**Kick-off: gantry tray sorting machine**

Our test-service company builds and repairs its own handlers for metal-can parts. The next handler needs a gantry that takes tested cans from an index disc and sorts them into trays. We need 20 a year, at a build cost of about €12,000 each.

**Work**
- 800 cans an hour, two shifts, 4,000 hours a year.
- Eight grades, at least 175 cans each, and six kinds of reject. Operators change full trays by hand from the front.
- TO-56 first (5.6 mm flange); TO-18 and TO-46 later, with their own trays. Cans stand 3.5 to 5.3 mm high.
- Rated payload 10 g. Press on a can with no more than 2.5 N, and keep off its window.
- Good cans are static-sensitive: handle them to IEC 61340-5-1.
- At an emergency stop the head lifts clear and keeps its can.

**Fit**
- The handler's frame offers M10 threads at x/y -300/-262, 300/-262, -320/150, 430/270, -200/515 and 430/515 mm, and 8 mm dowel holes at -250/-262 and 380/515.
- The disc belongs to this job. Neighbouring stations fix its centre at -14/448, its twelve stops, its cans' 218 mm radius and their seats 154.5 mm above the frame.
- At most 900 mm wide and 520 mm high above the frame. At most 100 kg complete, for our workshop hoist.
- 24 V DC and air at 0.49 MPa. The handler supplies controls and interlocked doors. Clean, dry room.

**Making and upkeep**
A small machine shop makes it. There is no budget for moulds or dies, and one fitter assembles each machine. Field technicians carry catalogue spares and hand tools, so wearing parts must suit both.

# The design

**What 4.5 seconds and half a millimetre demand**

800 cans an hour leaves 4.5 s each. The farthest pocket lies 247 mm across and 334 mm forward of the pick point. At 250 mm/s with 0.1 s ramps, the long move takes 334/250 + 0.1 = 1.44 s, or 2.9 s there and back. Four vertical strokes of 30 mm at 150 mm/s add 0.8 s. That leaves 0.8 s for vacuum and release. Across, 200 mm/s is enough.

A 5.8 mm pocket with a 0.4 mm lead-in has a 6.6 mm mouth, so a 5.6 mm flange may arrive 0.5 mm off. The tray's play takes 0.2 mm of that on each axis.

**Eight trays in four drawers**

Eight trays side by side at 100 mm pitch need 782 mm of travel. Half a carriage and a stop at each end add 134 mm, which makes 916 mm and breaks the 900 mm limit. I put two trays on each of four drawers at 128 mm pitch. Each tray holds 200 staggered pockets.

Each drawer runs on one 15 mm profile rail with two blocks. A hardened ridge under it rides over a spring ball, which draws the drawer onto a urethane bumper. Hand-pulled drawers need no drives, which serves the cost aim. A proximity switch under each drawer's rear edge blocks motion before the drawer stands 4 mm open; the ball draws it in over the last 6 mm. Six loose cups behind the trays take the rejects.

**A plate on posts, with the beam below**

A fixed bridge over a moving tray bed loses. To bring the front row under the pick line, the rear trays' back edge would travel from y = 155 to 489 mm, straight through the disc at the same height. So the head moves on both axes.

A 680 x 330 x 10 mm aluminium plate stands on four 19 mm stainless posts, 340 mm long. Two 12 mm rails under it carry a carriage, and a 60 x 10 mm beam hangs from that with the front-to-rear axis beneath. The front stays open for the drawers. As plain cantilevers the posts give 4 x 3EI/L³ = 380 N/mm, so starting 4.2 kg at 2 m/s² (8 N) sways the plate by 0.02 mm.

**Screws rather than belts**

A belt on a 20-tooth, 3 mm pulley moves 60 mm a turn, which is 0.3 mm per full step. Half a step and the tray's play then add up to 0.35 mm per axis, 0.49 mm diagonally, which uses up the lead-in unless I add a reducer. A ball screw of 20 mm lead gives 0.1 mm. A 5 mm lead would need 2,400 rpm for 200 mm/s, where a stepper has little torque left; 20 mm needs 600 rpm, and 750 on Y. Two shifts mean 3.2 million cans and up to 2,100 km of Y travel a year, so I choose rolling nuts over sliding ones.

X must accelerate 4.2 kg (8 N) plus screw and rotor (3 N), against perhaps 15 N of friction. Its NEMA 23 stepper gives 2π x 0.9 x 0.3 N m / 0.02 m = 85 N running. Y has a longer motor of the same frame and gives about 125 N, more than its 0.7 kg carriage needs.

A preloaded angular-contact pair fixes each screw at the motor end, and one small bearing floats at the other. Both axes share the motor plate, supports, bearings, coupling and nut. That and open-loop steppers serve the cost aim. The price is that a lost step stays unseen until the next homing, so its interval must be set before release.

**Touching a can gently**

A compact air slide with a 10 mm bore lifts the nozzle. At 0.49 MPa it pushes with 38 N, far too much for a can. So the nozzle floats 5 mm in a bronze bush against a spring of 0.16 N/mm, preloaded by 7 mm. A TO-56 uses 2 mm of float and sees 1.4 N; a 5.3 mm can uses 3.8 mm and sees 1.7 N. The nozzle's own weight adds 0.15 N.

The acetal tip has a 2.5 mm recess, so it bears on the cap's rim, clear of a window up to 1.9 mm. At 0.6 bar of vacuum the recess holds 4.9 mm² x 0.06 MPa = 0.29 N, three times the weight of 10 g.

**Bringing the cans round**

A bought cam indexer with twelve stops turns a 480 x 8 mm aluminium disc. With its nests the disc has an inertia of about 0.14 kg m². A 30 degree step in 0.5 s peaks near 12 rad/s², or 1.7 N m, against the indexer's 12 N m. A hub 23 mm high brings the can seats to the level that the neighbours set, and the trays' seats lie at the same level.

**Made by cutting, twenty at a time**

The table is 9.53 mm steel, laser cut and drilled to the frame's bolt pattern. It weighs about 45 kg; at 15 mm it would weigh 71 kg and take the machine past 100 kg.

Plates, blocks and beam are milled from 6061-T6 and anodised. Every rail lies in a 1 mm channel and is pushed against one flank, so the fitter needs no alignment jig. The channels run past the rail ends to make room for the cutter's radius. Posts and legs are turned. Sheet parts are laser-cut stainless steel; of these only the two sensor flags are bent. The trays come to 160 a year and are milled from acetal, because there is no money for a mould.

**Cables, air and charge**

Two energy chains of 39 mm bend radius carry the loom to the head. The upper one tops out about 460 mm above the frame; a 75 mm radius would reach 532 mm and miss the height limit. Three junction boards gather the sensors of X, Y and the drawers, and most cables and the air line meet in one plug at the table.

Trays, tip and nest inserts are static-dissipative acetal. Unanodised seats drain the trays through the ridge and spring ball. The ball lets go when a drawer opens, so a bronze leaf on the deck presses on a bare track under each drawer, over all 205 mm of its travel. A lead would have to stow its slack in the 15 mm under the drawer, beside the ridge and the stops. A wiper earths the disc, and a lead earths the nozzle.

The lift valve hangs on the motor supply and is piped so that the head rises when that supply drops. The vacuum valve stays powered at a stop.

**Building and servicing**

Posts, legs, deck, indexer and drawers go on the table first. The top plate is built separately: rails, carriage, X screw, then the beam with its own drive and head. It is then set on the posts, and the chains are laid last. Dowels locate each upright and the beam, so a part returns to its place. The tip unscrews by hand while a spanner holds the shaft, and four screws from behind hold the air slide. The fixed bearings are pressed on, so technicians carry a screw with its nut and bearings already fitted. The bearings' retainer is in two halves, which come off sideways: in one piece it couldn't pass through the nut block, whose foot screws the beam covers.

**The brief, line by line**

- 800 cans an hour: met on paper for motion, 3.7 s in 4.5 s. Soft landing, vacuum, release and four tray changes an hour have to be timed.
- 4,000 hours a year: life to be tested.
- Eight grades of at least 175: met, 200 each. Six rejects: met.
- Trays changed from the front: met for the front trays, open for the rear ones. A drawer opens 205 mm, because its rail is no longer than the deck. The front tray comes clear, but 115 mm of the rear tray stays under the top plate and must be drawn out forward. If that spills cans in trials, the drawers need telescopic rails.
- Can fit: tray play, half a step and sway add up to 0.27 mm per axis, 0.38 mm diagonally. The nozzle's tilt in its bush (0.02/12 x 44 = 0.07 mm at the tip) makes that 0.45 mm. At the pick, half a step, sway, tilt and the can's 0.1 mm of play in its nest have already set the can 0.07 x 1.41 + 0.07 + 0.1 = 0.27 mm off the tip's centre. The worst case is 0.72 mm, so the 0.5 mm is missed when all errors point one way. Teaching the tray corners takes out the beam's steady sag and most of the screws' lead error. A spring at each tray must press it into one corner of its recess. The worst case is then 2 x (0.07 x 1.41 + 0.07) + 0.1 = 0.44 mm, which leaves 0.06 mm for the trays' own errors. With 0.04 mm of play in the nozzle's bush it would be 0.60 mm, so the shaft gets only 0.02 mm. With a belt's half step of 0.15 mm it would be 0.72 mm, so the screws stay. Backlash comes on top: 0.05 mm, common in rolled screws, adds 2 x 0.025 x 1.41 = 0.07 mm and misses. So the nuts must be preloaded, and the disc's and drawers' stopping errors worked out. The tray spring's force and place have to be worked out: it must shift a full tray, let an empty one sink onto its seat by its own 0.2 kg, and keep out of the rear tray's way when that is drawn forward. How often a can misses its pocket is to be tested. TO-18 and TO-46 need their own trays; the nests already have a slot for their tab, but flanges up to 5.84 mm need their own inserts: widening the 5.8 mm bores to 5.9 mm for all cans would add 0.05 mm to a TO-56's play and use up its margin.
- 10 g payload: met at rest, to be tested in motion. At most 2.5 N: to be tested. Spring and weight give about 1.9 N on the tallest can; the hose, friction in the bush and the knock of landing come on top. At 150 mm/s the 15 g nozzle's knock passes the remaining 0.6 N on any contact stiffer than 1.1 N/mm, as acetal is. The slide needs a soft landing, still to be worked out. Window untouched: met for windows up to about 1.9 mm across; missed for larger ones, which the tip can touch. They need their own tip, still to be tested, with a recess 0.6 mm wider than the window; whether the cap leaves enough rim to seal on has to be worked out.
- IEC 61340-5-1: to be tested, above all with a drawer open, when the spring ball no longer touches and only the leaf under the drawer drains its trays. The plain nylon Y chain, 30 mm above them, needs dissipative links unless its field measures low enough.
- Emergency stop: met by the two supplies while the handler keeps the air on. A full power cut also ends the vacuum, and the can may drop; a buffered control supply has to be agreed with the buyer.
- Frame and disc positions: met, except at one thread. The left rear post, at -315/145 mm, stands over the frame's thread at -320/150, so the table has no hole there; five M10 bolts, about 25 kN of clamping each at class 8.8, and two dowels are ample for under 90 kg.
- Slinging on the hoist: missed. The only eye bolt at the left rear would stand under the disc, and nuts under the table would keep it off the frame. Lifting points without these faults, and slings that clear the top plate, have to be worked out before anyone lifts the machine.
- Width: met, 805 mm. Height: met, about 460 mm. Mass: met by estimate, under 90 kg.
- 24 V and 0.49 MPa: met, with 24 V motors, valves and sensors and the slide's 38 N.
- No moulds or dies: met by cutting. One fitter: open until the 45 kg table has lifting points. Catalogue spares and hand tools: missed in part. The nozzle's tip, shaft and spring, the nest inserts and the drawer ridges are made parts, and the inserts, the nozzle's bush and the screw bearings need a press. Technicians get a draw screw that takes the inserts out and pulls new ones in, and a spare nozzle complete in its holder, where bush and guide pin are already pressed in. Question to the buyer: may the made parts be stocked as ready spares?
- €12,000: not costed; parts and hours must be added up before release. Hand-pulled drawers, open-loop steppers and shared drive parts serve it.

The model below doesn't have the tray springs, soft landing, preloaded nuts, lifting points, wider nest bores or wider tips yet. It can't be released before the tray springs, the landing, the nuts, the stopping errors, the slinging, the homing interval and the cost are settled; the spares can follow, and so can the wider nest bores and tips, as long as no can that needs them is run before them.

design.py (build123d, millimetres) builds the pieces and their assembly, and ends with product, the parts list, where each made piece names the folder of its shop programs. Its other words: bodies: what moves as one, the first standing still; joins: how the copies of a body hold; joints: a tree, each at 0 in the pose drawn; stops: copies that meet at the end of a range; loops: pins that close a linkage; couples: gears, screws, belts and cables; followers: pushed along until they touch; springs: their two ends; cables: drawn only; order: each copy with the way it comes from, and how far; show: about six seconds of the product at work; stands: false if it is held, hung or bolted down; mounted: what a wall, door or bench holds; bends: pressed aside as the other moves; part_of: the larger machine; yearly: how many are made in a year; spec: the ratings, loads, sizes and flows of such a product; drives: what moves each axis; tools: tool points with their payload; unit: two parts of one bought reducer or screw. Part 1 of 4:

FILE: design.py
"""Gantry tray sorter: the binning station of a TO-can test handler, on its table, with the index disc that it picks from."""
import math
from functools import cache

from build123d import *


# ---------------------------------------------------------------- shop sizes
PITCH = {2: 0.4, 2.5: 0.45, 3: 0.5, 4: 0.7, 5: 0.8, 6: 1, 8: 1}  # M8 is fine pitch
CLEARANCE = {2: 2.4, 2.5: 2.9, 3: 3.4, 4: 4.5, 5: 5.5, 6: 6.6}
COUNTERBORE = {3: (6.5, 3.2), 4: (8, 4.4), 5: (10, 5.4)}
COUNTERSINK = {3: 6.8, 5: 11.3, 6: 13.5}
CAP_HEAD = {2: (3.8, 1.5), 2.5: (4.5, 2), 3: (5.5, 2.5), 4: (7, 3), 5: (8.5, 4), 6: (10, 5)}
SMALL_KEY = {2: 0.9, 3: 2, 4: 2.5, 5: 3, 6: 4}
DRILL_POINT, LEAD_IN, REAM_STOCK = 118, 0.4, 0.2
PIN_D, PIN_L, UPRIGHT_PIN_L, PIN_DEPTH, DOWEL_PRESS, DOWEL_PLAY = 4, 14, 16, 6.5, 0.02, 0.03  # pressed in the plate, sliding in the block
SHEET_T, FLAG_T, FLAG_BEND_R = 3.04, 1.21, 1.5
UP, DOWN, LEFT, RIGHT, FRONT, REAR = (0, 0, 1), (0, 0, -1), (-1, 0, 0), (1, 0, 0), (0, -1, 0), (0, 1, 0)
STAND, HANG = (Align.CENTER, Align.CENTER, Align.MIN), (Align.CENTER, Align.CENTER, Align.MAX)


def grid(dx, dy, x=0, y=0):
    """The corners of a dx by dy rectangle about x, y."""
    return [(x + i * dx / 2, y + j * dy / 2) for i in (-1, 1) for j in (-1, 1)]


def row(count, pitch, middle=0):
    return [middle + (i - (count - 1) / 2) * pitch for i in range(count)]


def ring(count, radius, start=0):
    turns = [math.radians(start + i * 360 / count) for i in range(count)]
    return [(radius * math.cos(a), radius * math.sin(a)) for a in turns]


def spots(way, level, points):
    """Places on the face that looks along `way` at `level`; the points give the other two coordinates."""
    k = [abs(v) for v in way].index(1)
    return [Location(Plane((*p[:k], level, *p[k:]), z_dir=way)) for p in points]


# ---------------------------------------------------------------- table, posts and top plate
TABLE_T = 9.53
TABLE_OUTLINE = [(-340, -280), (334, -280), (334, 135), (465, 135), (465, 540), (-340, 540)]
FRAME_BOLTS, FRAME_BOLT_D = [(-300, -262), (300, -262), (430, 270), (-200, 515), (430, 515)], 11  # M10 to the handler's frame; a post covers its sixth thread, at -320/150
FRAME_DOWELS, FRAME_DOWEL_D = [(-250, -262), (380, 515)], 8
TABLE_HOLES = [(190, -64, 16), (190, 77, 12)]
TABLE_SOCKET_XY, TABLE_SOCKET_D, TABLE_SOCKET_L, TABLE_SOCKET_PITCH = (65, -64), 16, 9.5, 1.5
PLUG_D, PLUG_NOSE, PLUG_AXIS, PLUG_REACH = 10, 3, 7, 16
HOOD_X, HOOD_Y, HOOD_W, HOOD_L, HOOD_H, HOOD_FOOT, HOOD_SEAM = 356, 182, 43, 58, 66, 5, 28  # main connector
HOOD_HOLES, HOOD_WINDOW = grid(32, 70), (35, 48, 3)  # panel cut-out of a size 6B bulkhead housing
HOOD_TERMINALS, HOOD_PEG_Z, HOOD_INSERT_Z, HOOD_WALL = 12, 34, 36, 9
GLANDS = {32: spots(UP, HOOD_H, [(0, 0)]), 12: spots(REAR, HOOD_L / 2, [(0, 50)])}  # by thread, EN 62444
GLAND_THREAD, GLAND_PITCH, RISER_D, LOOM_D, MOTOR_LEAD_D = 8, 1.5, 20, 14, 6
POST_D, POST_H = 19.05, 340
POSTS = grid(630, 290)
PILLAR_THREAD, PILLAR_SPIGOT, PILLAR_SEAT_D, PILLAR_SEAT, PILLAR_PLAY = 15, 2, 11, 2.5, 0.1  # each end stands in a recess
PLATE_L, PLATE_W, PLATE_T, PLATE_R = 680, 330, 10, 10
PLATE_Z = TABLE_T + POST_H
PLATE_TOP = PLATE_Z + PLATE_T
SLOT_X0, SLOT_X1, SLOT_W, SLOT_R = -246, 258, 44, 7

# ---------------------------------------------------------------- profile rails, MGN12C and MGN15C, and end stops
GUIDE = {12: dict(rail_h=8, pitch=25, height=13, under=3, width=27, length=34.7, holes=grid(15, 20), thread=3.5),
         15: dict(rail_h=10, pitch=40, height=16, under=4, width=32, length=42.1, holes=grid(20, 25), thread=4)}
RAIL_SINK, BLOCK_SINK, GUIDE_PLAY = 4.5, 5, 0.04
RAIL_SEAT, RAIL_SEAT_PLAY, RAIL_SEAT_R = 1, 0.3, 5  # each rail is pushed against the datum flank of its channel, and the play lies at the other
BUMPER_D, BUMPER_H, BUMPER_FLOOR = 12, 10, 3  # struck end-on, with its screw's head 4 below the face
STOP_W, STOP_L, STOP_H, STOP_AXIS, STOP_SINK, STOP_HOLES = 28, 12, 13, 7, 7, [(x, 0) for x in row(2, 16)]
TRIP, OVERRUN = 1, 3  # past each end of travel, to the limit sensor and to the bumper

# ---------------------------------------------------------------- deck, drawers, trays and cups
LEG_D, LEG_H = 15.875, 100
LEGS = [*grid(436, 230), (0, 0)]
DECK_W, DECK_Y0, DECK_Y1, DECK_T = 510, -135, 210, 9
DECK_Z = TABLE_T + LEG_H
DECK_TOP = DECK_Z + DECK_T
ROD_D, ROD_L, ROD_Y, ROD_STUD, ROD_THREAD = 9.525, 42, -125, 16, 10
DRAWERS = row(4, 128)
DRAWER_W, DRAWER_Y1, DRAWER_T, DRAWER_R = 126, 160, 10, 5
DRAWER_Z = DECK_TOP - RAIL_SEAT + GUIDE[15]["height"]
DRAWER_TRAVEL, DRAWER_RAIL_L, DRAWER_RAIL_HOLES, DRAWER_RAIL_Y = 205, 296, 8, 16
DRAWER_BLOCKS, DRAWER_BLOCK_SINK = row(2, 44, 118), 5.5
DRAWER_BLOCK_HOLES = [(dy, y + dx) for y in DRAWER_BLOCKS for dx, dy in GUIDE[15]["holes"]]
DRAWER_PINS, DRAWER_PIN_RISE = [(-(GUIDE[15]["width"] + PIN_D) / 2, y) for y in DRAWER_BLOCKS], 6.5  # they bear on the blocks' datum faces
# A hardened ridge under each drawer rides over a ball plunger, which then draws the drawer in and holds it on its bumper
STRIKER_X, STRIKER_W, STRIKER_H, STRIKER_HOLES = 38, 26, 14, [(x, -16) for x in row(2, 14)]
RIDGE_Y, RIDGE_SLOPE, RIDGE_R, RIDGE_RAMP, RIDGE_RUN, RIDGE_FOOT_R, STRIKER_REACH = 106, 22, 2, 7, 8, 7, 22
RIDGE_RISE = math.tan(math.radians(RIDGE_SLOPE))
STRIKER_FLAT = STRIKER_H - RIDGE_RUN * RIDGE_RISE
PLUNGER_D, PLUNGER_PITCH, PLUNGER_L, BALL_D, BALL_STROKE, DRAW_IN = 12, 1.75, 26, 8, 2.5, 6
PLUNGERS, PLUNGER_Z = [(x + STRIKER_X, RIDGE_Y - DRAW_IN) for x in DRAWERS], DRAWER_Z - STRIKER_H
BALL_Z = DRAW_IN * RIDGE_RISE - BALL_D / 2 / math.cos(math.radians(RIDGE_SLOPE))
BALL_RANGE = (-BALL_D / 2 - BALL_Z, BALL_STROKE - BALL_D / 2 - BALL_Z)
HOME_X, HOME_Y, HOME_W, HOME_SINK, HOME_HOLES = 40, RIDGE_Y + RIDGE_RAMP + BUMPER_H + STOP_L / 2, 46, 5, [(x, 0) for x in row(2, 34)]
HOME_BUMPER_X = -9
# The sensor stands in the deck. The drawer's rear edge passes over its face, and leaves it within the plunger's draw-in
SWITCH_X, SWITCH_D, SWITCH_L, SWITCH_GAP = 46, 8, 32, 1
SWITCHES = [(x + SWITCH_X, DRAWER_Y1) for x in DRAWERS]
DOG_X, DOG_Y = -36, 147  # a block under the drawer meets one on the deck when it is open
OPEN_STOP_Y = DOG_Y - DRAWER_TRAVEL - BUMPER_H - STOP_L
DRAWER_WIPERS = [(x - 40, -93) for x in DRAWERS]  # earth contacts on the deck, which stay under the drawer plate over its whole travel
LEAF_KNEE, LEAF_CREST, LEAF_END, LEAF_FALL = 6, 28, 34, 4
TRAY_W, TRAY_L, TRAY_H, TRAY_R, TRAY_RIM, TRAY_FIELD = 98, 122, 17.5, 2.5, 3, 2
TRAY_YS = (-52, 94)
SEAT_DEPTH, SEAT_PLAY, SEAT_LEAD = 3, 0.4, 1  # tray and recess are finished to 0.05, and both are chamfered
TRAY_SEAT = (TRAY_W + SEAT_PLAY, TRAY_L + SEAT_PLAY, TRAY_R + SEAT_PLAY / 2)
POCKET_D, POCKET_DEPTH, LEAD_HOLE_D = 5.8, 1.5, 4.2  # for TO-56: flange 5.6, leads on a 2 mm circle; other cans take their own trays
POCKET_COLUMNS, POCKET_ROWS, POCKET_DX, POCKET_DY = 10, 20, 8.6, 5.5
POCKETS = [(x + POCKET_DX / 4 * (-1) ** j, y) for j, y in enumerate(row(POCKET_ROWS, POCKET_DY)) for x in row(POCKET_COLUMNS, POCKET_DX)]
CAN_SEAT_Z, CAN_H = DRAWER_Z + DRAWER_T - SEAT_DEPTH + TRAY_H - TRAY_FIELD - POCKET_DEPTH, 3.5
STRIP_W, STRIP_L, STRIP_H, STRIP_X = 13, 104, 11, 56
STRIP_HOLES, STRIP_GROOVES, GROOVE_W, GROOVE_DEPTH = row(2, 84), row(2, 60), 2.5, 1
STRIPS = [(x, y) for y in TRAY_YS for x in (-STRIP_X, STRIP_X)]
STRIP_SCREWS = [(x, y + dy) for x, y in STRIPS for dy in STRIP_HOLES]
FRONT_W, FRONT_T, FRONT_RISE, FRONT_DROP, FRONT_R, FRONT_BEVEL = 74, 8, 12, 4, 3, 0.5
FRONT_SCREWS, FRONT_THREAD = [(x, 7) for x in row(3, 32.5)], 9
HANDLE_D, HANDLE_LEG, HANDLE_KNEE_R, HANDLE_KNEE, HANDLE_BOW_R, HANDLE_Z, HANDLE_THREAD = 6.35, 7, 10, 55, 40, 2, 5
HANDLE_SPAN = 2 * (HANDLE_KNEE_R + (HANDLE_BOW_R - HANDLE_KNEE_R) * math.cos(math.radians(HANDLE_KNEE)))
HANDLE_SCREWS, HANDLE_SINK = [(x, HANDLE_Z) for x in row(2, HANDLE_SPAN)], 4
CUPS, CUP_Y, CUP_D, CUP_H, CUP_BORE, CUP_FLOOR = row(6, 50), 188, 34.7, 30, 29, 3
RACK_L, RACK_W, RACK_T, RACK_POCKET_D, RACK_POCKET = 300, 42, 10, 35, 5
RACK_HOLES = grid(200, 26)

# ---------------------------------------------------------------- screw drive, alike on X and Y
# A drive's z runs along the screw from the motor's flange; its y points away from the plate that it stands on.
AXIS_H = 42
MOTOR_W, MOTOR_PILOT, MOTOR_SHAFT_D, MOTOR_SHAFT_L, MOTOR_HOLES = 56.4, 38.1, 6.35, 20.6, grid(47.14, 47.14)  # NEMA 23
MOTOR_FLANGE, FRONT_CAP, REAR_CAP, X_MOTOR_L, Y_MOTOR_L = 5, 7, 11, 45, 56
ROTOR_D, YOKE_D, POLE_W, COIL_END = 26, 46, 4, 2.5
MOTOR_PLATE_W, MOTOR_PLATE_T, MOTOR_PLATE_RISE, MOTOR_PLATE_FEET, MOTOR_PLATE_PINS = 60, 10, 32, row(2, 44), row(2, 18)
ANCHOR_HOLES = [(x, 7 - AXIS_H) for x in (-14, -4)]
COUPLING_D, COUPLING_L, COUPLING_AT = 19, 25, 8.5
COUPLING_SCREWS, COUPLING_SEAT, COUPLING_HUB = [(6, 4), (6, COUPLING_L - 4)], 2.5, 7.3
SUPPORT_W, FEET, FOOT_PINS, SUPPORT_BUMPER = 40, row(2, 28), row(2, 12), [(0, -24)]  # feet and the thread for Y's bumpers
FIXED_AT, FIXED_T, FIXED_RISE, FIXED_LIP_D = 40, 14, 14, 16
FIXED_BEARING, END_BEARING = (8, 11.5, 19, 6), (6, 8.9, 15, 5)  # 719/8 and 696: bore, inner ring, outside, width
NIP = 0.3  # the pair stands proud of its seat, so that the retainer clamps the outer rings; its faces are ground to give the preload
FIXED_END = FIXED_AT + FIXED_T + NIP
PAIR_AT = FIXED_END - 2 * FIXED_BEARING[3]
RETAINER_W, RETAINER_SPLIT, RETAINER_HOLES = 28, 0.4, grid(18, 18)
SPACER_D, SPACER_BORE, SPACER_L, LOCK_NUT_H = 10.4, 8.1, 1.5, 6.5
END_T, END_RISE, END_SEAT, END_LIP_D, END_INSET = 8, 12, 6.5, 12, 0.5
SCREW_D, SCREW_ROOT, LEAD, STARTS = 12, 10.2, 20, 4
SCREW_TIP, SCREW_SEAT_D, LOCK_THREAD, TRACK_AT = 22, 6, (34, 41.5), 58
CLIP_GROOVE, CLIP_T = 4, 0.7  # DIN 6799
NUT_D, NUT_FLANGE_D, NUT_FLATS, NUT_FLANGE_T, NUT_NOSE = 24, 40, 30, 8, 9
NUT_HOLES = [*ring(2, 16, 30), *ring(2, 16, -30)]
NUT_BLOCK_W, NUT_BLOCK_T, NUT_FLOAT = 40, 16, 0.4  # the nut centres on the screw at its fixed end before the flange is tightened

# ---------------------------------------------------------------- X axis
X_RANGE = (-222, 250)
X_MOTOR_X, X_END_AT, X_NUT_X, X_NUT_RISE = 315, 594, -7, 23
X_SCREW_Z = PLATE_TOP + AXIS_H
X_NUT_TOP = X_SCREW_Z + X_NUT_RISE
X_RAILS, X_RAIL_L, X_RAIL_HOLES, X_RAIL_X = row(2, 130), 574, 23, 30
BEAM_X = 18
X_BLOCKS = [(x, y) for x in row(2, 50) for y in X_RAILS]
X_BLOCK_HOLES = [(x + dx, y + dy) for x, y in X_BLOCKS for dx, dy in GUIDE[12]["holes"]]
X_DATUM_PINS = [(x, y + (GUIDE[12]["width"] + PIN_D) / 2) for x, y in X_BLOCKS if y < 0]  # they bear on the front blocks' datum faces
CARRIAGE_W, CARRIAGE_L, CARRIAGE_T = 84, 164, 8
CARRIAGE_Z = PLATE_Z + RAIL_SEAT - GUIDE[12]["height"] - CARRIAGE_T
X_STOP_H, X_STOP_AXIS, X_STOP_SINK, X_STOP_Y = 22, 16, 10, 40
X_STOP_REACH = CARRIAGE_W / 2 + OVERRUN + BUMPER_H + STOP_L / 2
X_STOP_XS = (BEAM_X + X_RANGE[0] - X_STOP_REACH, BEAM_X + X_RANGE[1] + X_STOP_REACH)
X_NUT_FEET, X_NUT_PINS = [(X_NUT_X - BEAM_X, y) for y in FEET], [(X_NUT_X - BEAM_X, y) for y in FOOT_PINS]
ARM_HOLES, X_FLAG_HOLES = (-15, -7), (7, 15)
X_FLAG_W, X_FLAG_Y, FLAG_GAP, FLAG_HEEL = 12, 44, 8, 4.5
SENSOR_HOLES, SENSOR_BASE, SENSOR_L = row(2, 19), 3, 13
X_SENSORS = [X_NUT_X + dx for dx in (X_RANGE[0] - X_FLAG_W / 2 - TRIP, X_RANGE[0] + 12, X_RANGE[1] + X_FLAG_W / 2 + TRIP)]  # limit, home, limit

# ---------------------------------------------------------------- Y axis
Y_RANGE = (-338, 4)  # about 4 to spare beyond the nest and the front row of pockets
BEAM_W, BEAM_T, BEAM_Y0, Y_END_AT = 60, 10, -145, 498
BEAM_Z = CARRIAGE_Z - BEAM_T
BEAM_BOLTS, BEAM_DOWELS, DOWEL_D, DOWEL_L = grid(44, 70), [(21, y) for y in row(2, 40)], 6, 16
Y_SCREW_Z = BEAM_Z - AXIS_H
Y_RAIL_L, Y_RAIL_HOLES, Y_RAIL_Y = 436, 17, 131
SADDLE_Y, SADDLE_W, SADDLE_L, SADDLE_T, Y_BLOCKS, Y_NUT_RISE = 298, 46, 76, 8, row(2, 42), 40
SADDLE_Z = BEAM_Z + RAIL_SEAT - GUIDE[12]["height"] - SADDLE_T
Y_BLOCK_HOLES = [(dy, y + dx) for y in Y_BLOCKS for dx, dy in GUIDE[12]["holes"]]
Y_DATUM_PINS, Y_NUT_PINS = [(-(GUIDE[12]["width"] + PIN_D) / 2, y) for y in Y_BLOCKS], [(x, 0) for x in FOOT_PINS]
Y_FLAG_W, Y_FLAG_X, Y_FLAG_ROOT, Y_FLAG_HOLES = 16, 31, 18.5, row(2, 8)  # the blade passes inside the right rear post
Y_FLAG_SCREWS = [(Y_FLAG_ROOT, Y_BLOCKS[0] + y) for y in Y_FLAG_HOLES]
Y_SENSORS = [SADDLE_Y + Y_BLOCKS[0] + dy for dy in (Y_RANGE[0] - Y_FLAG_W / 2 - TRIP, -31, Y_RANGE[1] + Y_FLAG_W / 2 + TRIP)]  # limit, home, limit
OUTRIGGER_W, OUTRIGGER_L, OUTRIGGER_HOLES = 30, 34, [(-7, y) for y in row(2, 22)]

# ---------------------------------------------------------------- head
PICK_X, PICK_Y, STROKE, FLOAT, OVERTRAVEL = -14, 230, 30, 5, 2  # the float also takes up the tallest can, a TO-18
TIP_Z = CAN_SEAT_Z + CAN_H + STROKE - OVERTRAVEL
BRACKET_T, BRACKET_H, BRACKET_X0, BRACKET_X1, BRACKET_EAR = 8, 70, -11, 29, 20
BRACKET_Y, BRACKET_Z = SADDLE_Y - NUT_BLOCK_T / 2 - BRACKET_T, Y_SCREW_Z - Y_NUT_RISE + BRACKET_EAR - BRACKET_H
BRACKET_BOLTS = [(BEAM_X - PICK_X + x, BRACKET_H - BRACKET_EAR / 2) for x in FEET]
BRACKET_EAR_X = BEAM_X - PICK_X + NUT_BLOCK_W / 2
SHELF_HOLES = [(x, BRACKET_T / 2) for x in (13, 23)]
SLIDE_W, SLIDE_DEPTH, SLIDE_H, SLIDE_LIFT, SLIDE_FACE = 20, 28, 60, 14, 44
SLIDE_BORE, SLIDE_ROD, SLIDE_BORE_Y, PISTON_Z, PISTON_H = 10, 4, -15, 42, 8
SLIDE_HOLES, SLIDE_PORTS = grid(10, 32, y=26), [(SLIDE_BORE_Y, 7), (SLIDE_BORE_Y, 55)]
REEDS = list(zip(row(2, 6.4, SLIDE_BORE_Y), (PISTON_Z + PISTON_H / 2, PISTON_Z + PISTON_H / 2 - STROKE)))  # each in its own T-slot, opposite the piston at one end
REED_L, REED_W, REED_T, REED_NECK, REED_LIP, REED_SCREW_AT = 22, 4.6, 4, 3.2, 1, -8
HOLDER_W, HOLDER_H, HOLDER_BORE, BUSH_L, BUSH_PRESS = 22, 22, 8, 12, 0.03
HOLDER_DEPTH = 2 * (BRACKET_Y - SLIDE_FACE - PICK_Y)
HOLDER_HOLES = [(x, HOLDER_H / 2) for x in row(2, 14)]
TIP_D, TIP_L, TIP_NOSE_D, TIP_NOSE_L, TIP_BORE, TIP_RECESS_D, TIP_RECESS, TIP_THREAD = 10, 21, 4.6, 3, 1.5, 2.5, 1, 13.5
SHAFT_D, SHAFT_PLAY, SHAFT_BORE, COLLAR_D, COLLAR_T, SHAFT_STUD, SHAFT_THREAD = 5, 0.02, 2.5, 10, 2, 12, 8
RELIEF_D, RELIEF_L = 3.9, 1.3
COLLAR_FLATS = 8  # a spanner holds the shaft while nut, fitting and tip are tightened
HOLDER_Z = TIP_Z + TIP_L + COLLAR_T + FLOAT
SHANK_TOP = COLLAR_T + FLOAT + HOLDER_H
SPRING_D, SPRING_WIRE, SPRING_COILS, SPRING_FREE, SPRING_FITTED = 6.6, 0.4, 6, 22, FLOAT + HOLDER_H - BUSH_L
STOP_NUT_H, PORT_THREAD, TUBE_D, ELBOW_RISE, ELBOW_REACH = 2.5, 3.5, 4, 11, 16
KEY_PIN_D, KEY_PIN_L, KEY_PIN_X, KEY_PIN_DEPTH, FORK_W, FORK_REACH, FORK_SLOT = 3, 14, 8, 5, 10, 11, 3.2  # the fork slides on the pin and keeps the nozzle from turning
LUG_T, LUG_REACH, LUG_BARREL, EARTH_D = 0.5, 14, 3.2, 1.6
VACUUM_FITTING_L, VACUUM_THREAD = 18, 5.5
TUBE_CLIP_T, TUBE_CLIP_W, TUBE_CLIP_Z, TUBE_CLIP_SCREW, LOOP_RISE = 0.8, 7, 40, 7, 24

# ---------------------------------------------------------------- energy chains
LINK_PITCH, LINK_H, LINK_W, LINK_INSIDE, LINK_PIN_D, LINK_NOTCH = 26, 22, 24, 18, 6, 4.5
CHAIN_R, LINK_SWING = 39, (0, 42)
END_LINK_L, END_LINK_REACH, END_LINK_HOLES = 30, 20, row(2, 9)
X_CHAIN_Y, X_CHAIN_PINS, X_LINKS, X_LINKS_LYING = -45, (264, -20), 27, 11
Y_CHAIN_X, Y_CHAIN_PINS, Y_LINKS = -39, (252, -152), 21
ANCHOR_H, ANCHOR_T, ANCHOR_Z = 12, 6, BEAM_Z - 13
TIE_W, TIE_T, TONGUE_L, TONGUE_W, LEG_TIE_Z, TRUNK_D = 2.5, 1, 8, 4, TABLE_T + 22, 5

# ---------------------------------------------------------------- valves and junction boards
MANIFOLD_XY, MANIFOLD_L, MANIFOLD_W, MANIFOLD_H = (284, 105), 64, 44, 14
MANIFOLD_HOLES, VALVE_XS, VALVE_HOLES, VALVE_H = [(x, 17) for x in row(2, 55)], row(4, 11), row(2, 22), 15
NEEDLE_PORT = [(VALVE_XS[1], MANIFOLD_H / 2)]
MANIFOLD_PORTS, FITTING_L = [(y, MANIFOLD_H / 2) for y in (-15, -4, 7)], 14
BOARD_L, BOARD_W, BOARD_T, BOARD_LIFT, BOARD_HOLES = 72, 38, 1.6, 5, grid(63, 29)
BOARD_INPUTS, BOARD_TRUNK = [(x, 13) for x in row(5, 10)], (0, -13)
PLATE_BOARD_XY, BEAM_BOARD_Y, DECK_BOARD_XY = (150, 115), 215, (0, 50)
WIRE_D, LEAD_LANES, CABLE_CLIP_W, CABLE_CLIP_T = 3, (81, 71, 76), 9, 1.2
CRIMPS, CRIMP_D, CRIMP_L = [(64, -192, -41), (70, -197, -44), (73, -189, -40), (79, -194, -42)], 6, 32

# ---------------------------------------------------------------- index disc
DISC_D, DISC_T, DISC_Z, STATIONS, NEST_RADIUS = 480, 8, TABLE_T + 139, 12, 218
DISC_Y = PICK_Y + NEST_RADIUS
NEST_L, NEST_W, NEST_MOUTH, NEST_HOLES = 68, 30, 7, grid(46, 16) + grid(22, 18)
INSERT_MOUTH, TAB_W, TAB_REACH = 7.4, 3.2, 4.8  # the slot takes the tab of a TO-18 or TO-46, which reaches 4.1 from the axis
INSERT_D, INSERT_FLANGE_D, INSERT_FLANGE_T, INSERT_PRESS = 10, 12.5, 3, 0.05
INSERT_POCKET = DISC_Z + DISC_T - CAN_SEAT_Z
INDEXER_L, INDEXER_W, INDEXER_H, INDEXER_FOOT, INDEXER_HOLES = 130, 110, 100, 12, grid(110, 130)
INDEXER_DOWELS, INDEXER_DOWEL_L = [(-30, -65), (30, 65)], 20
DIAMOND_D, DIAMOND_LAND, DIAMOND_W, DIAMOND_SHANK = 5.9, 1.2, 4.4, 9  # the rear pin only clocks the indexer, and gives 0.2 each way toward the front one
OUTPUT_D, OUTPUT_H, OUTPUT_THREAD, SPIGOT_D, SPIGOT_H, SPIGOT_PLAY = 76, 116, 12, 30, 4, 0.04
GEAR_MOTOR_W, GEAR_MOTOR_L, GEAR_MOTOR_Z = 80, 130, 52
HUB_D, HUB_H, HUB_BOLTS, HUB_DOWEL = 76.2, DISC_Z - TABLE_T - OUTPUT_H, ring(4, 27, 45), [(27, 0)]
HUB_DOWEL_D, HUB_DOWEL_L = 6, 40
WIPER_X, WIPER_Z, WIPER_T, WIPER_W, WIPER_PRESS = -55, INDEXER_H - 4, 0.3, 8, 0.3  # the disc's earth contact
TABLE_EARTH_XY, BEAM_EARTH_XY = (PICK_X - 130, DISC_Y), (8, -121)
NESTS = [Rot(0, 0, i * 360 / STATIONS) * Pos(0, -NEST_RADIUS, DISC_T) for i in range(STATIONS)]


# ================================================================ features
def within(frames, places):
    return [frame * place for frame in frames for place in places]


def slab(x0, x1, y0, y1, z0, z1, mode=Mode.ADD):
    with Locations(((x0 + x1) / 2, (y0 + y1) / 2, (z0 + z1) / 2)):
        Box(abs(x1 - x0), abs(y1 - y0), abs(z1 - z0), mode=mode)


def barrel(d, z0, z1, mode=Mode.ADD):
    with Locations((0, 0, z0)):
        Cylinder(d / 2, z1 - z0, align=STAND, mode=mode)


def drilled(places, d, depth, point=False):
    with Locations(*places):
        barrel(d, -depth, 0, Mode.SUBTRACT)
        if point:
            with Locations((0, 0, -depth)):
                Cone(0, d / 2, d / 2 / math.tan(math.radians(DRILL_POINT / 2)), align=HANG, mode=Mode.SUBTRACT)


def tapped(places, d, depth):
    """A blind thread, with its tap drill three pitches deeper."""
    drilled(places, d, depth)
    drilled(places, d - PITCH[d], depth + 3 * PITCH[d], point=True)


def reamed(places, d, depth):
    """A blind dowel hole with its lead-in, drilled a little deeper than it is reamed."""
    bored(places, d, depth)
    drilled(places, round(d - REAM_STOCK, 1), depth + 1.5, point=True)


def coned(places, mouth, throat):
    with Locations(*places):
        Cone(throat / 2, mouth / 2, (mouth - throat) / 2, align=HANG, mode=Mode.SUBTRACT)


def bored(places, d, depth):
    """A seat with its lead-in."""
    drilled(places, d, depth)
    coned(places, d + 2 * LEAD_IN, d)


def counterbored(places, d, thickness, sink=None):
    drilled(places, CLEARANCE[d], thickness)
    drilled(places, COUNTERBORE[d][0], sink or COUNTERBORE[d][1])


def countersunk(places, d, thickness):
    drilled(places, CLEARANCE[d], thickness)
    coned(places, COUNTERSINK[d], CLEARANCE[d])


def outline(corners, radius=0, plane=Plane.XY):
    with BuildSketch(plane) as sketch:
        Polygon(*corners, align=None)
        if radius:
            fillet(sketch.vertices(), radius)
    return sketch.sketch


def panel(x0, x1, y0, y1, radius=0, plane=Plane.XY):
    return outline([(x0, y0), (x1, y0), (x1, y1), (x0, y1)], radius, plane)


def upright(width, foot, rise, radius=2):
    """The face of a block that stands across a screw, with the screw at the origin."""
    with BuildSketch() as sketch:
        with Locations((0, (rise - foot) / 2)):
            Rectangle(width, foot + rise)
        if radius:
            fillet(sketch.vertices().group_by(Axis.Y)[-1], radius)
    return sketch.sketch


def turned(*profile):
    """Revolves (diameter, z) corners about z."""
    revolve(outline([(d / 2, z) for d, z in profile], plane=Plane.XZ), Axis.Z)


def hexagon(flats, z):
    with BuildSketch(Plane.XY.offset(z)) as sketch:
        RegularPolygon(flats / 2, 6, major_radius=False)
    return sketch.sketch


def rounded(size, centre=(0, 0), z=0):
    """A rectangle of (size in x, size in y, corner radius)."""
    with BuildSketch(Plane.XY.offset(z)) as sketch:
        with Locations(centre):
            RectangleRounded(*size)
    return sketch.sketch


def tab_slot(z):
    with BuildSketch(Plane.XY.offset(z)) as sketch:
        SlotCenterPoint((TAB_REACH / 2 - TAB_W / 4, 0), (0, 0), TAB_W)
    return sketch.sketch


X_RAIL_SEAT = (X_RAIL_L + 2 * RAIL_SEAT_R, 12 + RAIL_SEAT_PLAY, RAIL_SEAT_R)
Y_RAIL_SEAT = (12 + RAIL_SEAT_PLAY, Y_RAIL_L + 2 * RAIL_SEAT_R, RAIL_SEAT_R)
DRAWER_RAIL_SEAT = (15 + RAIL_SEAT_PLAY, DRAWER_RAIL_L + 4 * RAIL_SEAT_R, RAIL_SEAT_R)
X_RAIL_SEATS = [(X_RAIL_X, y - RAIL_SEAT_PLAY / 2) for y in X_RAILS]  # datum flank at the rear
Y_RAIL_SEAT_XY = (RAIL_SEAT_PLAY / 2, Y_RAIL_Y)  # datum flank on the left
DRAWER_RAIL_SEATS = [(x + RAIL_SEAT_PLAY / 2, DRAWER_RAIL_Y - RAIL_SEAT_R) for x in DRAWERS]  # datum flank on the left; open at the deck's front edge


def rail_holes(size, count, middle=0):
    return row(count, GUIDE[size]["pitch"], middle)


def drive_feet(end_at):
    """Screw size, distance along the drive and distance across it, of each foot of its three uprights."""
    return [(5, MOTOR_PLATE_T / 2, v) for v in MOTOR_PLATE_FEET] + [(4, u, v) for u in (FIXED_AT + FIXED_T / 2, end_at + END_T / 2) for v in FEET]


def drive_pins(end_at):
    """Distance along the drive and across it, of each dowel of its three uprights."""
    return [(MOTOR_PLATE_T / 2, v) for v in MOTOR_PLATE_PINS] + [(u, v) for u in (FIXED_AT + FIXED_T / 2, end_at + END_T / 2) for v in FOOT_PINS]


def shifted(points, x, y):
    return [(x + u, y + v) for u, v in points]


# ================================================================ made pieces: frame
@cache
def make_table():
    with BuildPart() as table:
        extrude(outline(TABLE_OUTLINE, 6), TABLE_T)
        countersunk(spots(DOWN, 0, POSTS + LEGS), 6, TABLE_T)
        drilled(spots(UP, TABLE_T, POSTS + LEGS), PILLAR_SEAT_D, PILLAR_SEAT, point=True)
        coned(spots(UP, TABLE_T, POSTS + LEGS), PILLAR_SEAT_D + 2 * LEAD_IN, PILLAR_SEAT_D)
        drilled(spots(UP, TABLE_T, FRAME_BOLTS), FRAME_BOLT_D, TABLE_T)
        drilled(spots(UP, TABLE_T, FRAME_DOWELS), FRAME_DOWEL_D, TABLE_T)
        for x, y, d in TABLE_HOLES:
            drilled(spots(UP, TABLE_T, [(x, y)]), d, TABLE_T)
        drilled(spots(UP, TABLE_T, [TABLE_SOCKET_XY]), TABLE_SOCKET_D, TABLE_T)
        drilled(spots(UP, TABLE_T, shifted(INDEXER_HOLES, PICK_X, DISC_Y)), 6, TABLE_T)
        drilled(spots(UP, TABLE_T, shifted(INDEXER_DOWELS, PICK_X, DISC_Y)), DOWEL_D - DOWEL_PRESS, TABLE_T)
        drilled(spots(UP, TABLE_T, shifted(HOOD_HOLES, HOOD_X, HOOD_Y) + [TABLE_EARTH_XY]), 4, TABLE_T)
        extrude(rounded(HOOD_WINDOW, (HOOD_X, HOOD_Y)), TABLE_T, mode=Mode.SUBTRACT)
    return table.part


def pillar(d, height):
    with BuildPart() as bar:
        barrel(d, 0, height)
        chamfer(bar.edges().filter_by(GeomType.CIRCLE), LEAD_IN)
        barrel(PILLAR_SEAT_D - PILLAR_PLAY, -PILLAR_SPIGOT, height + PILLAR_SPIGOT)
        ends = bar.edges().filter_by(GeomType.CIRCLE).sort_by(Axis.Z)
        chamfer([ends[0], ends[-1]], LEAD_IN)
        tapped(spots(DOWN, -PILLAR_SPIGOT, [(0, 0)]) + spots(UP, height + PILLAR_SPIGOT, [(0, 0)]), 6, PILLAR_THREAD)
    return bar.part


@cache
def make_post():
    return pillar(POST_D, POST_H)


@cache
def make_leg():
    return pillar(LEG_D, LEG_H)


@cache
def make_top_plate():
    with BuildPart() as plate:
        with BuildSketch():
            RectangleRounded(PLATE_L, PLATE_W, PLATE_R)
        extrude(amount=PLATE_T)
        extrude(panel(SLOT_X0, SLOT_X1, -SLOT_W / 2, SLOT_W / 2, SLOT_R), PLATE_T, mode=Mode.SUBTRACT)
        drilled(spots(DOWN, 0, POSTS), CLEARANCE[6], PLATE_T)
        bored(spots(DOWN, 0, POSTS), PILLAR_SEAT_D, PILLAR_SEAT)
        for d, u, v in drive_feet(X_END_AT):
            drilled(spots(DOWN, 0, [(X_MOTOR_X - u, v)]), CLEARANCE[d], PLATE_T)
        bored(spots(DOWN, 0, [(X_MOTOR_X - u, v) for u, v in drive_pins(X_END_AT)]), PIN_D - DOWEL_PRESS, PLATE_T)
        for centre in X_RAIL_SEATS:
            extrude(rounded(X_RAIL_SEAT, centre), RAIL_SEAT, mode=Mode.SUBTRACT)
        tapped(spots(DOWN, RAIL_SEAT, [(x, y) for y in X_RAILS for x in rail_holes(12, X_RAIL_HOLES, X_RAIL_X)]), 3, 5.5)
        drilled(spots(DOWN, 0, [(x, X_STOP_Y + y) for x in X_STOP_XS for y, _ in STOP_HOLES]), 4, PLATE_T)
        drilled(spots(DOWN, 0, shifted(MANIFOLD_HOLES, *MANIFOLD_XY)), 4, PLATE_T)
        sensors = [(x, X_FLAG_Y + y) for x in X_SENSORS for y in SENSOR_HOLES]
        chain = [(X_CHAIN_PINS[0] + END_LINK_REACH, X_CHAIN_Y + y) for y in END_LINK_HOLES]
        tapped(spots(UP, PLATE_T, sensors + chain + shifted(BOARD_HOLES, *PLATE_BOARD_XY)), 3, 6.8)
    return plate.part


# ================================================================ made pieces: deck and drawers
@cache
def make_deck():
    with BuildPart() as deck:
        extrude(panel(-DECK_W / 2, DECK_W / 2, DECK_Y0, DECK_Y1, 3), DECK_T)
        countersunk(spots(UP, DECK_T, LEGS), 6, DECK_T)
        bored(spots(DOWN, 0, LEGS), PILLAR_SEAT_D, PILLAR_SEAT)
        for centre in DRAWER_RAIL_SEATS:
            extrude(rounded(DRAWER_RAIL_SEAT, centre, DECK_T), -RAIL_SEAT, mode=Mode.SUBTRACT)
        rails = [(x, y) for x in DRAWERS for y in rail_holes(15, DRAWER_RAIL_HOLES, DRAWER_RAIL_Y)]
        drilled(spots(UP, DECK_T, rails + shifted(BOARD_HOLES, *DECK_BOARD_XY)), 3, DECK_T)
        stops = [hole for x in DRAWERS for hole in shifted(HOME_HOLES, x + HOME_X, HOME_Y) + shifted(STOP_HOLES, x + DOG_X, OPEN_STOP_Y)]
        drilled(spots(UP, DECK_T, stops + DRAWER_WIPERS + shifted(RACK_HOLES, 0, CUP_Y)), 4, DECK_T)
        drilled(spots(UP, DECK_T, PLUNGERS), PLUNGER_D, DECK_T)  # the plungers are fitted and set from below
        drilled(spots(UP, DECK_T, SWITCHES), SWITCH_D, DECK_T)  # and so are the sensors
        tapped(spots(LEFT, -DECK_W / 2, [(ROD_Y, DECK_T / 2)]), 4, ROD_THREAD)
    return deck.part


@cache
def make_side_rod():
    with BuildPart() as rod:
        barrel(ROD_D, 0, ROD_L)
        chamfer(rod.edges().sort_by(Axis.Z)[-1], LEAD_IN)
        tapped(spots(DOWN, 0, [(0, 0)]), 4, ROD_THREAD)
    return rod.part


def stop_block(width, height, holes, sink, bumper):
    """What the stops share: a block on two M4 screws, with a thread across it for a bumper."""
    Box(width, STOP_L, height, align=STAND)
    counterbored(spots(UP, height, holes), 4, height, sink)
    drilled(spots(FRONT, -STOP_L / 2, [bumper]), 3, STOP_L)


@cache
def make_drawer_stop():
    with BuildPart() as stop:
        stop_block(HOME_W, STOP_H, HOME_HOLES, HOME_SINK, (HOME_BUMPER_X, STOP_AXIS))
    return stop.part


@cache
def make_stop_block():
    with BuildPart() as stop:
        stop_block(STOP_W, STOP_H, STOP_HOLES, STOP_SINK, (0, STOP_AXIS))
    return stop.part


@cache
def make_x_stop():
    with BuildPart() as stop:
        stop_block(STOP_W, X_STOP_H, STOP_HOLES, X_STOP_SINK, (0, X_STOP_AXIS))
    return stop.part


@cache
def make_striker():
    """Hangs from z = 0, with its ridge at y = 0."""
    with BuildPart() as striker:
        with BuildSketch(Plane.YZ) as side:
            Polygon((-STRIKER_REACH, 0), (-STRIKER_REACH, -STRIKER_FLAT), (-RIDGE_RUN, -STRIKER_FLAT), (0, -STRIKER_H),
                    (RIDGE_RAMP, RIDGE_RAMP * RIDGE_RISE - STRIKER_H), (RIDGE_RAMP, 0), align=None)
            fillet(side.vertices().sort_by_distance((-RIDGE_RUN, -STRIKER_FLAT, 0))[0], RIDGE_FOOT_R)
            fillet(side.vertices().sort_by(Axis.Y)[0], RIDGE_R)
        extrude(amount=STRIKER_W / 2, both=True)
        counterbored(spots(DOWN, -STRIKER_FLAT, STRIKER_HOLES), 4, STRIKER_FLAT)
    return striker.part


@cache
def make_drawer_plate():
    with BuildPart() as plate:
        extrude(panel(-DRAWER_W / 2, DRAWER_W / 2, DECK_Y0, DRAWER_Y1, DRAWER_R), DRAWER_T)
        for y in TRAY_YS:
            extrude(rounded(TRAY_SEAT, (0, y), DRAWER_T), -SEAT_DEPTH, mode=Mode.SUBTRACT)
        chamfer([edge for seat in plate.faces().sort_by(Axis.Z)[-1].inner_wires() for edge in seat.edges()], SEAT_LEAD)
        counterbored(spots(UP, DRAWER_T, DRAWER_BLOCK_HOLES), 3, DRAWER_T, DRAWER_BLOCK_SINK)
        counterbored(spots(DOWN, 0, STRIP_SCREWS), 3, DRAWER_T)
        drilled(spots(DOWN, 0, shifted(STRIKER_HOLES, STRIKER_X, RIDGE_Y) + shifted(STOP_HOLES, DOG_X, DOG_Y)), 4, DRAWER_T)
        bored(spots(DOWN, 0, DRAWER_PINS), PIN_D - DOWEL_PRESS, DRAWER_T)
        tapped(spots(FRONT, DECK_Y0, FRONT_SCREWS), 3, FRONT_THREAD)
    return plate.part


@cache
def make_tray_strip():
    with BuildPart() as strip:
        Box(STRIP_W, STRIP_L, STRIP_H, align=STAND)
        with Locations(*[(0, y, STRIP_H) for y in STRIP_GROOVES]):
            Box(STRIP_W, GROOVE_W, GROOVE_DEPTH, align=HANG, mode=Mode.SUBTRACT)
        tapped(spots(DOWN, 0, [(0, y) for y in STRIP_HOLES]), 3, 6.5)
    return strip.part


@cache
def make_drawer_front():
    with BuildPart() as front:
        with BuildSketch(Plane.XZ) as face:
            with Locations((0, (FRONT_RISE - FRONT_DROP) / 2)):
                Rectangle(FRONT_W, FRONT_RISE + FRONT_DROP)
            fillet(face.vertices().group_by(Axis.Y)[0], FRONT_R)
        extrude(amount=FRONT_T)
        chamfer(front.edges().group_by(Axis.Y)[0], FRONT_BEVEL)
        countersunk(spots(FRONT, -FRONT_T, FRONT_SCREWS), 3, FRONT_T)
        counterbored(spots(REAR, 0, HANDLE_SCREWS), 3, FRONT_T, HANDLE_SINK)
    return front.part


@cache
def make_handle():
    with BuildPart() as handle:
        with BuildLine():
            leg = Line((-HANDLE_SPAN / 2, 0), (-HANDLE_SPAN / 2, -HANDLE_LEG))
            knee = JernArc(leg @ 1, leg % 1, HANDLE_KNEE_R, HANDLE_KNEE)
            bow = JernArc(knee @ 1, knee % 1, HANDLE_BOW_R, 180 - 2 * HANDLE_KNEE)
            knee = JernArc(bow @ 1, bow % 1, HANDLE_KNEE_R, HANDLE_KNEE)
            Line(knee @ 1, (HANDLE_SPAN / 2, 0))
        with BuildSketch(Plane(leg @ 0, z_dir=FRONT)):
            Circle(HANDLE_D / 2)
        sweep()
        tapped(spots(REAR, 0, [(x, 0) for x, _ in HANDLE_SCREWS]), 3, HANDLE_THREAD)
    return handle.part


@cache
def make_tray():
    with BuildPart() as tray:
        with BuildSketch():
            RectangleRounded(TRAY_W, TRAY_L, TRAY_R)
        extrude(amount=TRAY_H)
        chamfer(tray.edges().group_by(Axis.Z)[0], SEAT_LEAD)
        with BuildSketch(Plane.XY.offset(TRAY_H)):
            RectangleRounded(TRAY_W - 2 * TRAY_RIM, TRAY_L - 2 * TRAY_RIM, TRAY_R)
        extrude(amount=-TRAY_FIELD, mode=Mode.SUBTRACT)
        pockets = spots(UP, TRAY_H - TRAY_FIELD, POCKETS)
        bored(pockets, POCKET_D, POCKET_DEPTH)
        drilled(pockets, LEAD_HOLE_D, TRAY_H)
    return tray.part


@cache
def make_cup_rack():
    with BuildPart() as rack:
        with BuildSketch():
            RectangleRounded(RACK_L, RACK_W, 3)
        extrude(amount=RACK_T)
        bored(spots(UP, RACK_T, [(x, 0) for x in CUPS]), RACK_POCKET_D, RACK_POCKET)
        counterbored(spots(UP, RACK_T, RACK_HOLES), 4, RACK_T)
    return rack.part


@cache
def make_reject_cup():
    with BuildPart() as cup:
        barrel(CUP_D, 0, CUP_H)
        chamfer(cup.edges().filter_by(GeomType.CIRCLE), LEAD_IN)
        bored(spots(UP, CUP_H, [(0, 0)]), CUP_BORE, CUP_H - CUP_FLOOR)
    return cup.part


# ================================================================ made pieces: screw drives
@cache
def make_motor_plate():
    with BuildPart() as plate:
        extrude(upright(MOTOR_PLATE_W, AXIS_H, MOTOR_PLATE_RISE, 3), MOTOR_PLATE_T)
        bored(spots(DOWN, 0, [(0, 0)]), MOTOR_PILOT, MOTOR_PLATE_T)
        drilled(spots(DOWN, 0, MOTOR_HOLES), 4, MOTOR_PLATE_T)
        drilled(spots(DOWN, 0, ANCHOR_HOLES), 3, MOTOR_PLATE_T)
        tapped(spots(FRONT, -AXIS_H, [(x, MOTOR_PLATE_T / 2) for x in MOTOR_PLATE_FEET]), 5, 11.5)
        reamed(spots(FRONT, -AXIS_H, [(x, MOTOR_PLATE_T / 2) for x in MOTOR_PLATE_PINS]), PIN_D + DOWEL_PLAY, PIN_DEPTH)
    return plate.part


def foot(level, thickness):
    """Two threads and two dowel holes in the face that a block stands on."""
    tapped(spots(FRONT, -level, [(x, thickness / 2) for x in FEET]), 4, 8)
    reamed(spots(FRONT, -level, [(x, thickness / 2) for x in FOOT_PINS]), PIN_D + DOWEL_PLAY, PIN_DEPTH)


@cache
def make_fixed_support():
    with BuildPart() as support:
        extrude(upright(SUPPORT_W, AXIS_H, FIXED_RISE), FIXED_T)
        barrel(FIXED_LIP_D, 0, FIXED_T, Mode.SUBTRACT)
        bored(spots(UP, FIXED_T, [(0, 0)]), FIXED_BEARING[2], FIXED_END - NIP - PAIR_AT)
        tapped(spots(UP, FIXED_T, RETAINER_HOLES), 3, 6.5)
        tapped(spots(UP, FIXED_T, SUPPORT_BUMPER), 3, 8)
        foot(AXIS_H, FIXED_T)
    return support.part


@cache
def make_end_support():
    with BuildPart() as support:
        extrude(upright(SUPPORT_W, AXIS_H, END_RISE), END_T)
        barrel(END_LIP_D, 0, END_T, Mode.SUBTRACT)
        bored(spots(DOWN, 0, [(0, 0)]), END_BEARING[2], END_SEAT)  # H7: the outer ring floats
        drilled(spots(DOWN, 0, SUPPORT_BUMPER), 3, END_T)
        foot(AXIS_H, END_T)
    return support.part


@cache
def make_retainer():
    """One of two equal halves, which go on from either side of the screw."""
    with BuildPart() as retainer:
        with BuildSketch():
            RectangleRounded(RETAINER_W, RETAINER_W, 3)
            Circle(FIXED_LIP_D / 2, mode=Mode.SUBTRACT)
            with Locations(((RETAINER_SPLIT - RETAINER_W) / 2, 0)):
                Rectangle(RETAINER_W, 2 * RETAINER_W, mode=Mode.SUBTRACT)
        extrude(amount=SHEET_T)
        drilled(spots(UP, SHEET_T, RETAINER_HOLES[2:]), CLEARANCE[3], SHEET_T)
    return retainer.part


@cache
def make_spacer():
    with BuildPart() as spacer:
        barrel(SPACER_D, 0, SPACER_L)
        Hole(SPACER_BORE / 2)
    return spacer.part


def nut_block(level, rise):
    """What the two nut blocks share: the ball nut's bore and flange holes, and the foot."""
    extrude(upright(NUT_BLOCK_W, level, rise, 0), NUT_BLOCK_T)
    bored(spots(UP, NUT_BLOCK_T, [(0, 0)]), NUT_D + NUT_FLOAT, NUT_BLOCK_T)
    tapped(spots(UP, NUT_BLOCK_T, NUT_HOLES), 4, 10)
    foot(level, NUT_BLOCK_T)


@cache
def make_x_nut_block():
    with BuildPart() as block:
        nut_block(X_SCREW_Z - CARRIAGE_Z - CARRIAGE_T, X_NUT_RISE)
        tapped(spots(REAR, X_NUT_RISE, [(-y, NUT_BLOCK_T / 2) for y in ARM_HOLES + X_FLAG_HOLES]), 3, 6.5)
    return block.part


@cache
def make_y_nut_block():
    with BuildPart() as block:
        nut_block(SADDLE_Z - Y_SCREW_Z, Y_NUT_RISE)
        tapped(spots(DOWN, 0, [(x, Y_NUT_RISE - BRACKET_EAR / 2) for x in FEET]), 4, 10)
    return block.part

@cache
def make_x_carriage():
    with BuildPart() as carriage:
        extrude(panel(-CARRIAGE_W / 2, CARRIAGE_W / 2, -CARRIAGE_L / 2, CARRIAGE_L / 2, 3), CARRIAGE_T)
        counterbored(spots(DOWN, 0, X_BLOCK_HOLES), 3, CARRIAGE_T, BLOCK_SINK)
        counterbored(spots(DOWN, 0, X_NUT_FEET), 4, CARRIAGE_T)
        drilled(spots(DOWN, 0, BEAM_BOLTS), 5, CARRIAGE_T)
        bored(spots(DOWN, 0, BEAM_DOWELS), DOWEL_D - DOWEL_PRESS, CARRIAGE_T)
        bored(spots(UP, CARRIAGE_T, X_NUT_PINS + X_DATUM_PINS), PIN_D - DOWEL_PRESS, CARRIAGE_T)
    return carriage.part


@cache
def make_beam():
    with BuildPart() as beam:
        slab(-BEAM_W / 2, BEAM_W / 2, BEAM_Y0, BEAM_Y0 + Y_END_AT + END_T, 0, BEAM_T)
        counterbored(spots(DOWN, 0, BEAM_BOLTS), 5, BEAM_T)
        bored(spots(UP, BEAM_T, BEAM_DOWELS), DOWEL_D + DOWEL_PLAY, BEAM_T)
        for d, u, v in drive_feet(Y_END_AT):
            drilled(spots(DOWN, 0, [(v, BEAM_Y0 + u)]), CLEARANCE[d], BEAM_T)
        bored(spots(UP, BEAM_T, [(v, BEAM_Y0 + u) for u, v in drive_pins(Y_END_AT)]), PIN_D - DOWEL_PRESS, BEAM_T)
        extrude(rounded(Y_RAIL_SEAT, Y_RAIL_SEAT_XY), RAIL_SEAT, mode=Mode.SUBTRACT)
        tapped(spots(DOWN, RAIL_SEAT, [(0, y) for y in rail_holes(12, Y_RAIL_HOLES, Y_RAIL_Y)]), 3, 5.5)
        drilled(spots(DOWN, 0, [BEAM_EARTH_XY]), 4, BEAM_T)
        tapped(spots(DOWN, 0, [hole for y in Y_SENSORS for hole in shifted(OUTRIGGER_HOLES, Y_FLAG_X, y)]), 3, 6.5)
        drilled(spots(DOWN, 0, [(Y_FLAG_X + SENSOR_HOLES[0], y) for y in Y_SENSORS]), CLEARANCE[4], BEAM_T)  # room for the sensor screws' tips
        tapped(spots(UP, BEAM_T, [(y, BEAM_BOARD_Y + x) for x, y in BOARD_HOLES]), 3, 6.5)
    return beam.part


@cache
def make_y_carriage():
    with BuildPart() as saddle:
        with BuildSketch():
            RectangleRounded(SADDLE_W, SADDLE_L, 2)
        extrude(amount=SADDLE_T)
        counterbored(spots(DOWN, 0, Y_BLOCK_HOLES), 3, SADDLE_T, BLOCK_SINK)
        counterbored(spots(UP, SADDLE_T, [(x, 0) for x in FEET]), 4, SADDLE_T)
        drilled(spots(DOWN, 0, Y_FLAG_SCREWS), 3, SADDLE_T)
        bored(spots(DOWN, 0, Y_NUT_PINS) + spots(UP, SADDLE_T, Y_DATUM_PINS), PIN_D - DOWEL_PRESS, SADDLE_T)
    return saddle.part


def flag(width, heel, reach, drop, holes):
    """A bent vane: its foot lies on z = 0 from y = heel, and its blade hangs down at y = reach."""
    inner, outer = reach - FLAG_T / 2, reach + FLAG_T / 2
    with BuildPart() as vane:
        with BuildSketch(Plane.YZ) as side:
            Polygon((heel, 0), (inner, 0), (inner, -drop), (outer, -drop), (outer, FLAG_T), (heel, FLAG_T), align=None)
            fillet(side.vertices().sort_by_distance((inner, 0, 0))[0], FLAG_BEND_R)
            fillet(side.vertices().sort_by_distance((outer, FLAG_T, 0))[0], FLAG_BEND_R + FLAG_T)
        extrude(amount=width / 2, both=True)
        drilled(spots(UP, FLAG_T, holes), CLEARANCE[3], FLAG_T)
    return vane.part


X_FLAG = dict(width=X_FLAG_W, heel=X_FLAG_HOLES[0] - FLAG_HEEL, reach=X_FLAG_Y, drop=X_NUT_TOP - PLATE_TOP - FLAG_GAP, holes=[(0, y) for y in X_FLAG_HOLES])
Y_FLAG = dict(width=Y_FLAG_W, heel=Y_FLAG_ROOT - FLAG_HEEL, reach=Y_FLAG_X, drop=round(BEAM_Z - SHEET_T - SADDLE_Z - FLAG_GAP), holes=[(x, Y_FLAG_ROOT) for x in Y_FLAG_HOLES])


@cache
def make_x_flag():
    return flag(**X_FLAG)


@cache
def make_y_flag():
    return flag(**Y_FLAG)


@cache
def make_outrigger():
    """Carries one sensor of Y under the beam's edge."""
    with BuildPart() as plate:
        with BuildSketch():
            RectangleRounded(OUTRIGGER_W, OUTRIGGER_L, 3)
        extrude(amount=SHEET_T)
        drilled(spots(UP, SHEET_T, OUTRIGGER_HOLES), CLEARANCE[3], SHEET_T)
        drilled(spots(UP, SHEET_T, [(x, 0) for x in SENSOR_HOLES]), 3, SHEET_T)
    return plate.part


# ================================================================ made pieces: chain brackets
@cache
def make_chain_arm():
    half, root = NUT_BLOCK_T / 2, ARM_HOLES[1] + 6
    tip, near, far = X_CHAIN_PINS[1] + END_LINK_L - X_NUT_X, X_CHAIN_Y + LINK_W / 2, X_CHAIN_Y - LINK_W / 2
    with BuildPart() as arm:
        extrude(outline([(-half, root), (-half, far), (tip, far), (tip, near), (half, near), (half, root)], 2), SHEET_T)
        drilled(spots(UP, SHEET_T, [(0, y) for y in ARM_HOLES]), CLEARANCE[3], SHEET_T)
        drilled(spots(UP, SHEET_T, [(X_CHAIN_PINS[1] + END_LINK_REACH - X_NUT_X, X_CHAIN_Y + y) for y in END_LINK_HOLES]), 3, SHEET_T)
    return arm.part


@cache
def make_chain_anchor():
    x, pin = Y_CHAIN_X - BEAM_X, Y_CHAIN_PINS[1] - BEAM_Y0
    left, right, tip, root = x - LINK_W / 2, x + LINK_W / 2, pin - END_LINK_REACH - 5, ANCHOR_HOLES[1][0] + 5
    with BuildPart() as anchor:
        with BuildSketch() as plan:
            Polygon((left, 0), (left, tip), (right, tip), (right, -ANCHOR_T), (root, -ANCHOR_T), (root, 0), align=None)
            fillet(plan.vertices().sort_by_distance((right, -ANCHOR_T, 0))[0], 7)
        extrude(amount=ANCHOR_H)
        drilled(spots(FRONT, -ANCHOR_T, [(u, Y_SCREW_Z - v - ANCHOR_Z) for u, v in ANCHOR_HOLES]), CLEARANCE[3], ANCHOR_T)
        tapped(spots(DOWN, 0, [(x + u, pin - END_LINK_REACH) for u in END_LINK_HOLES]), 3, 7)
    return anchor.part


@cache
def make_chain_shelf():
    x, pin = Y_CHAIN_X - PICK_X, Y_CHAIN_PINS[0] - BRACKET_Y
    left, right, tip, root = x - LINK_W / 2, x + LINK_W / 2, pin - END_LINK_L, BRACKET_T + 2
    with BuildPart() as shelf:
        extrude(outline([(left, root), (left, tip), (right, tip), (right, -2), (BRACKET_X1, -2), (BRACKET_X1, root)], 2), SHEET_T)
        drilled(spots(UP, SHEET_T, SHELF_HOLES), CLEARANCE[3], SHEET_T)
        drilled(spots(UP, SHEET_T, [(x + u, pin - END_LINK_REACH) for u in END_LINK_HOLES]), 3, SHEET_T)
    return shelf.part
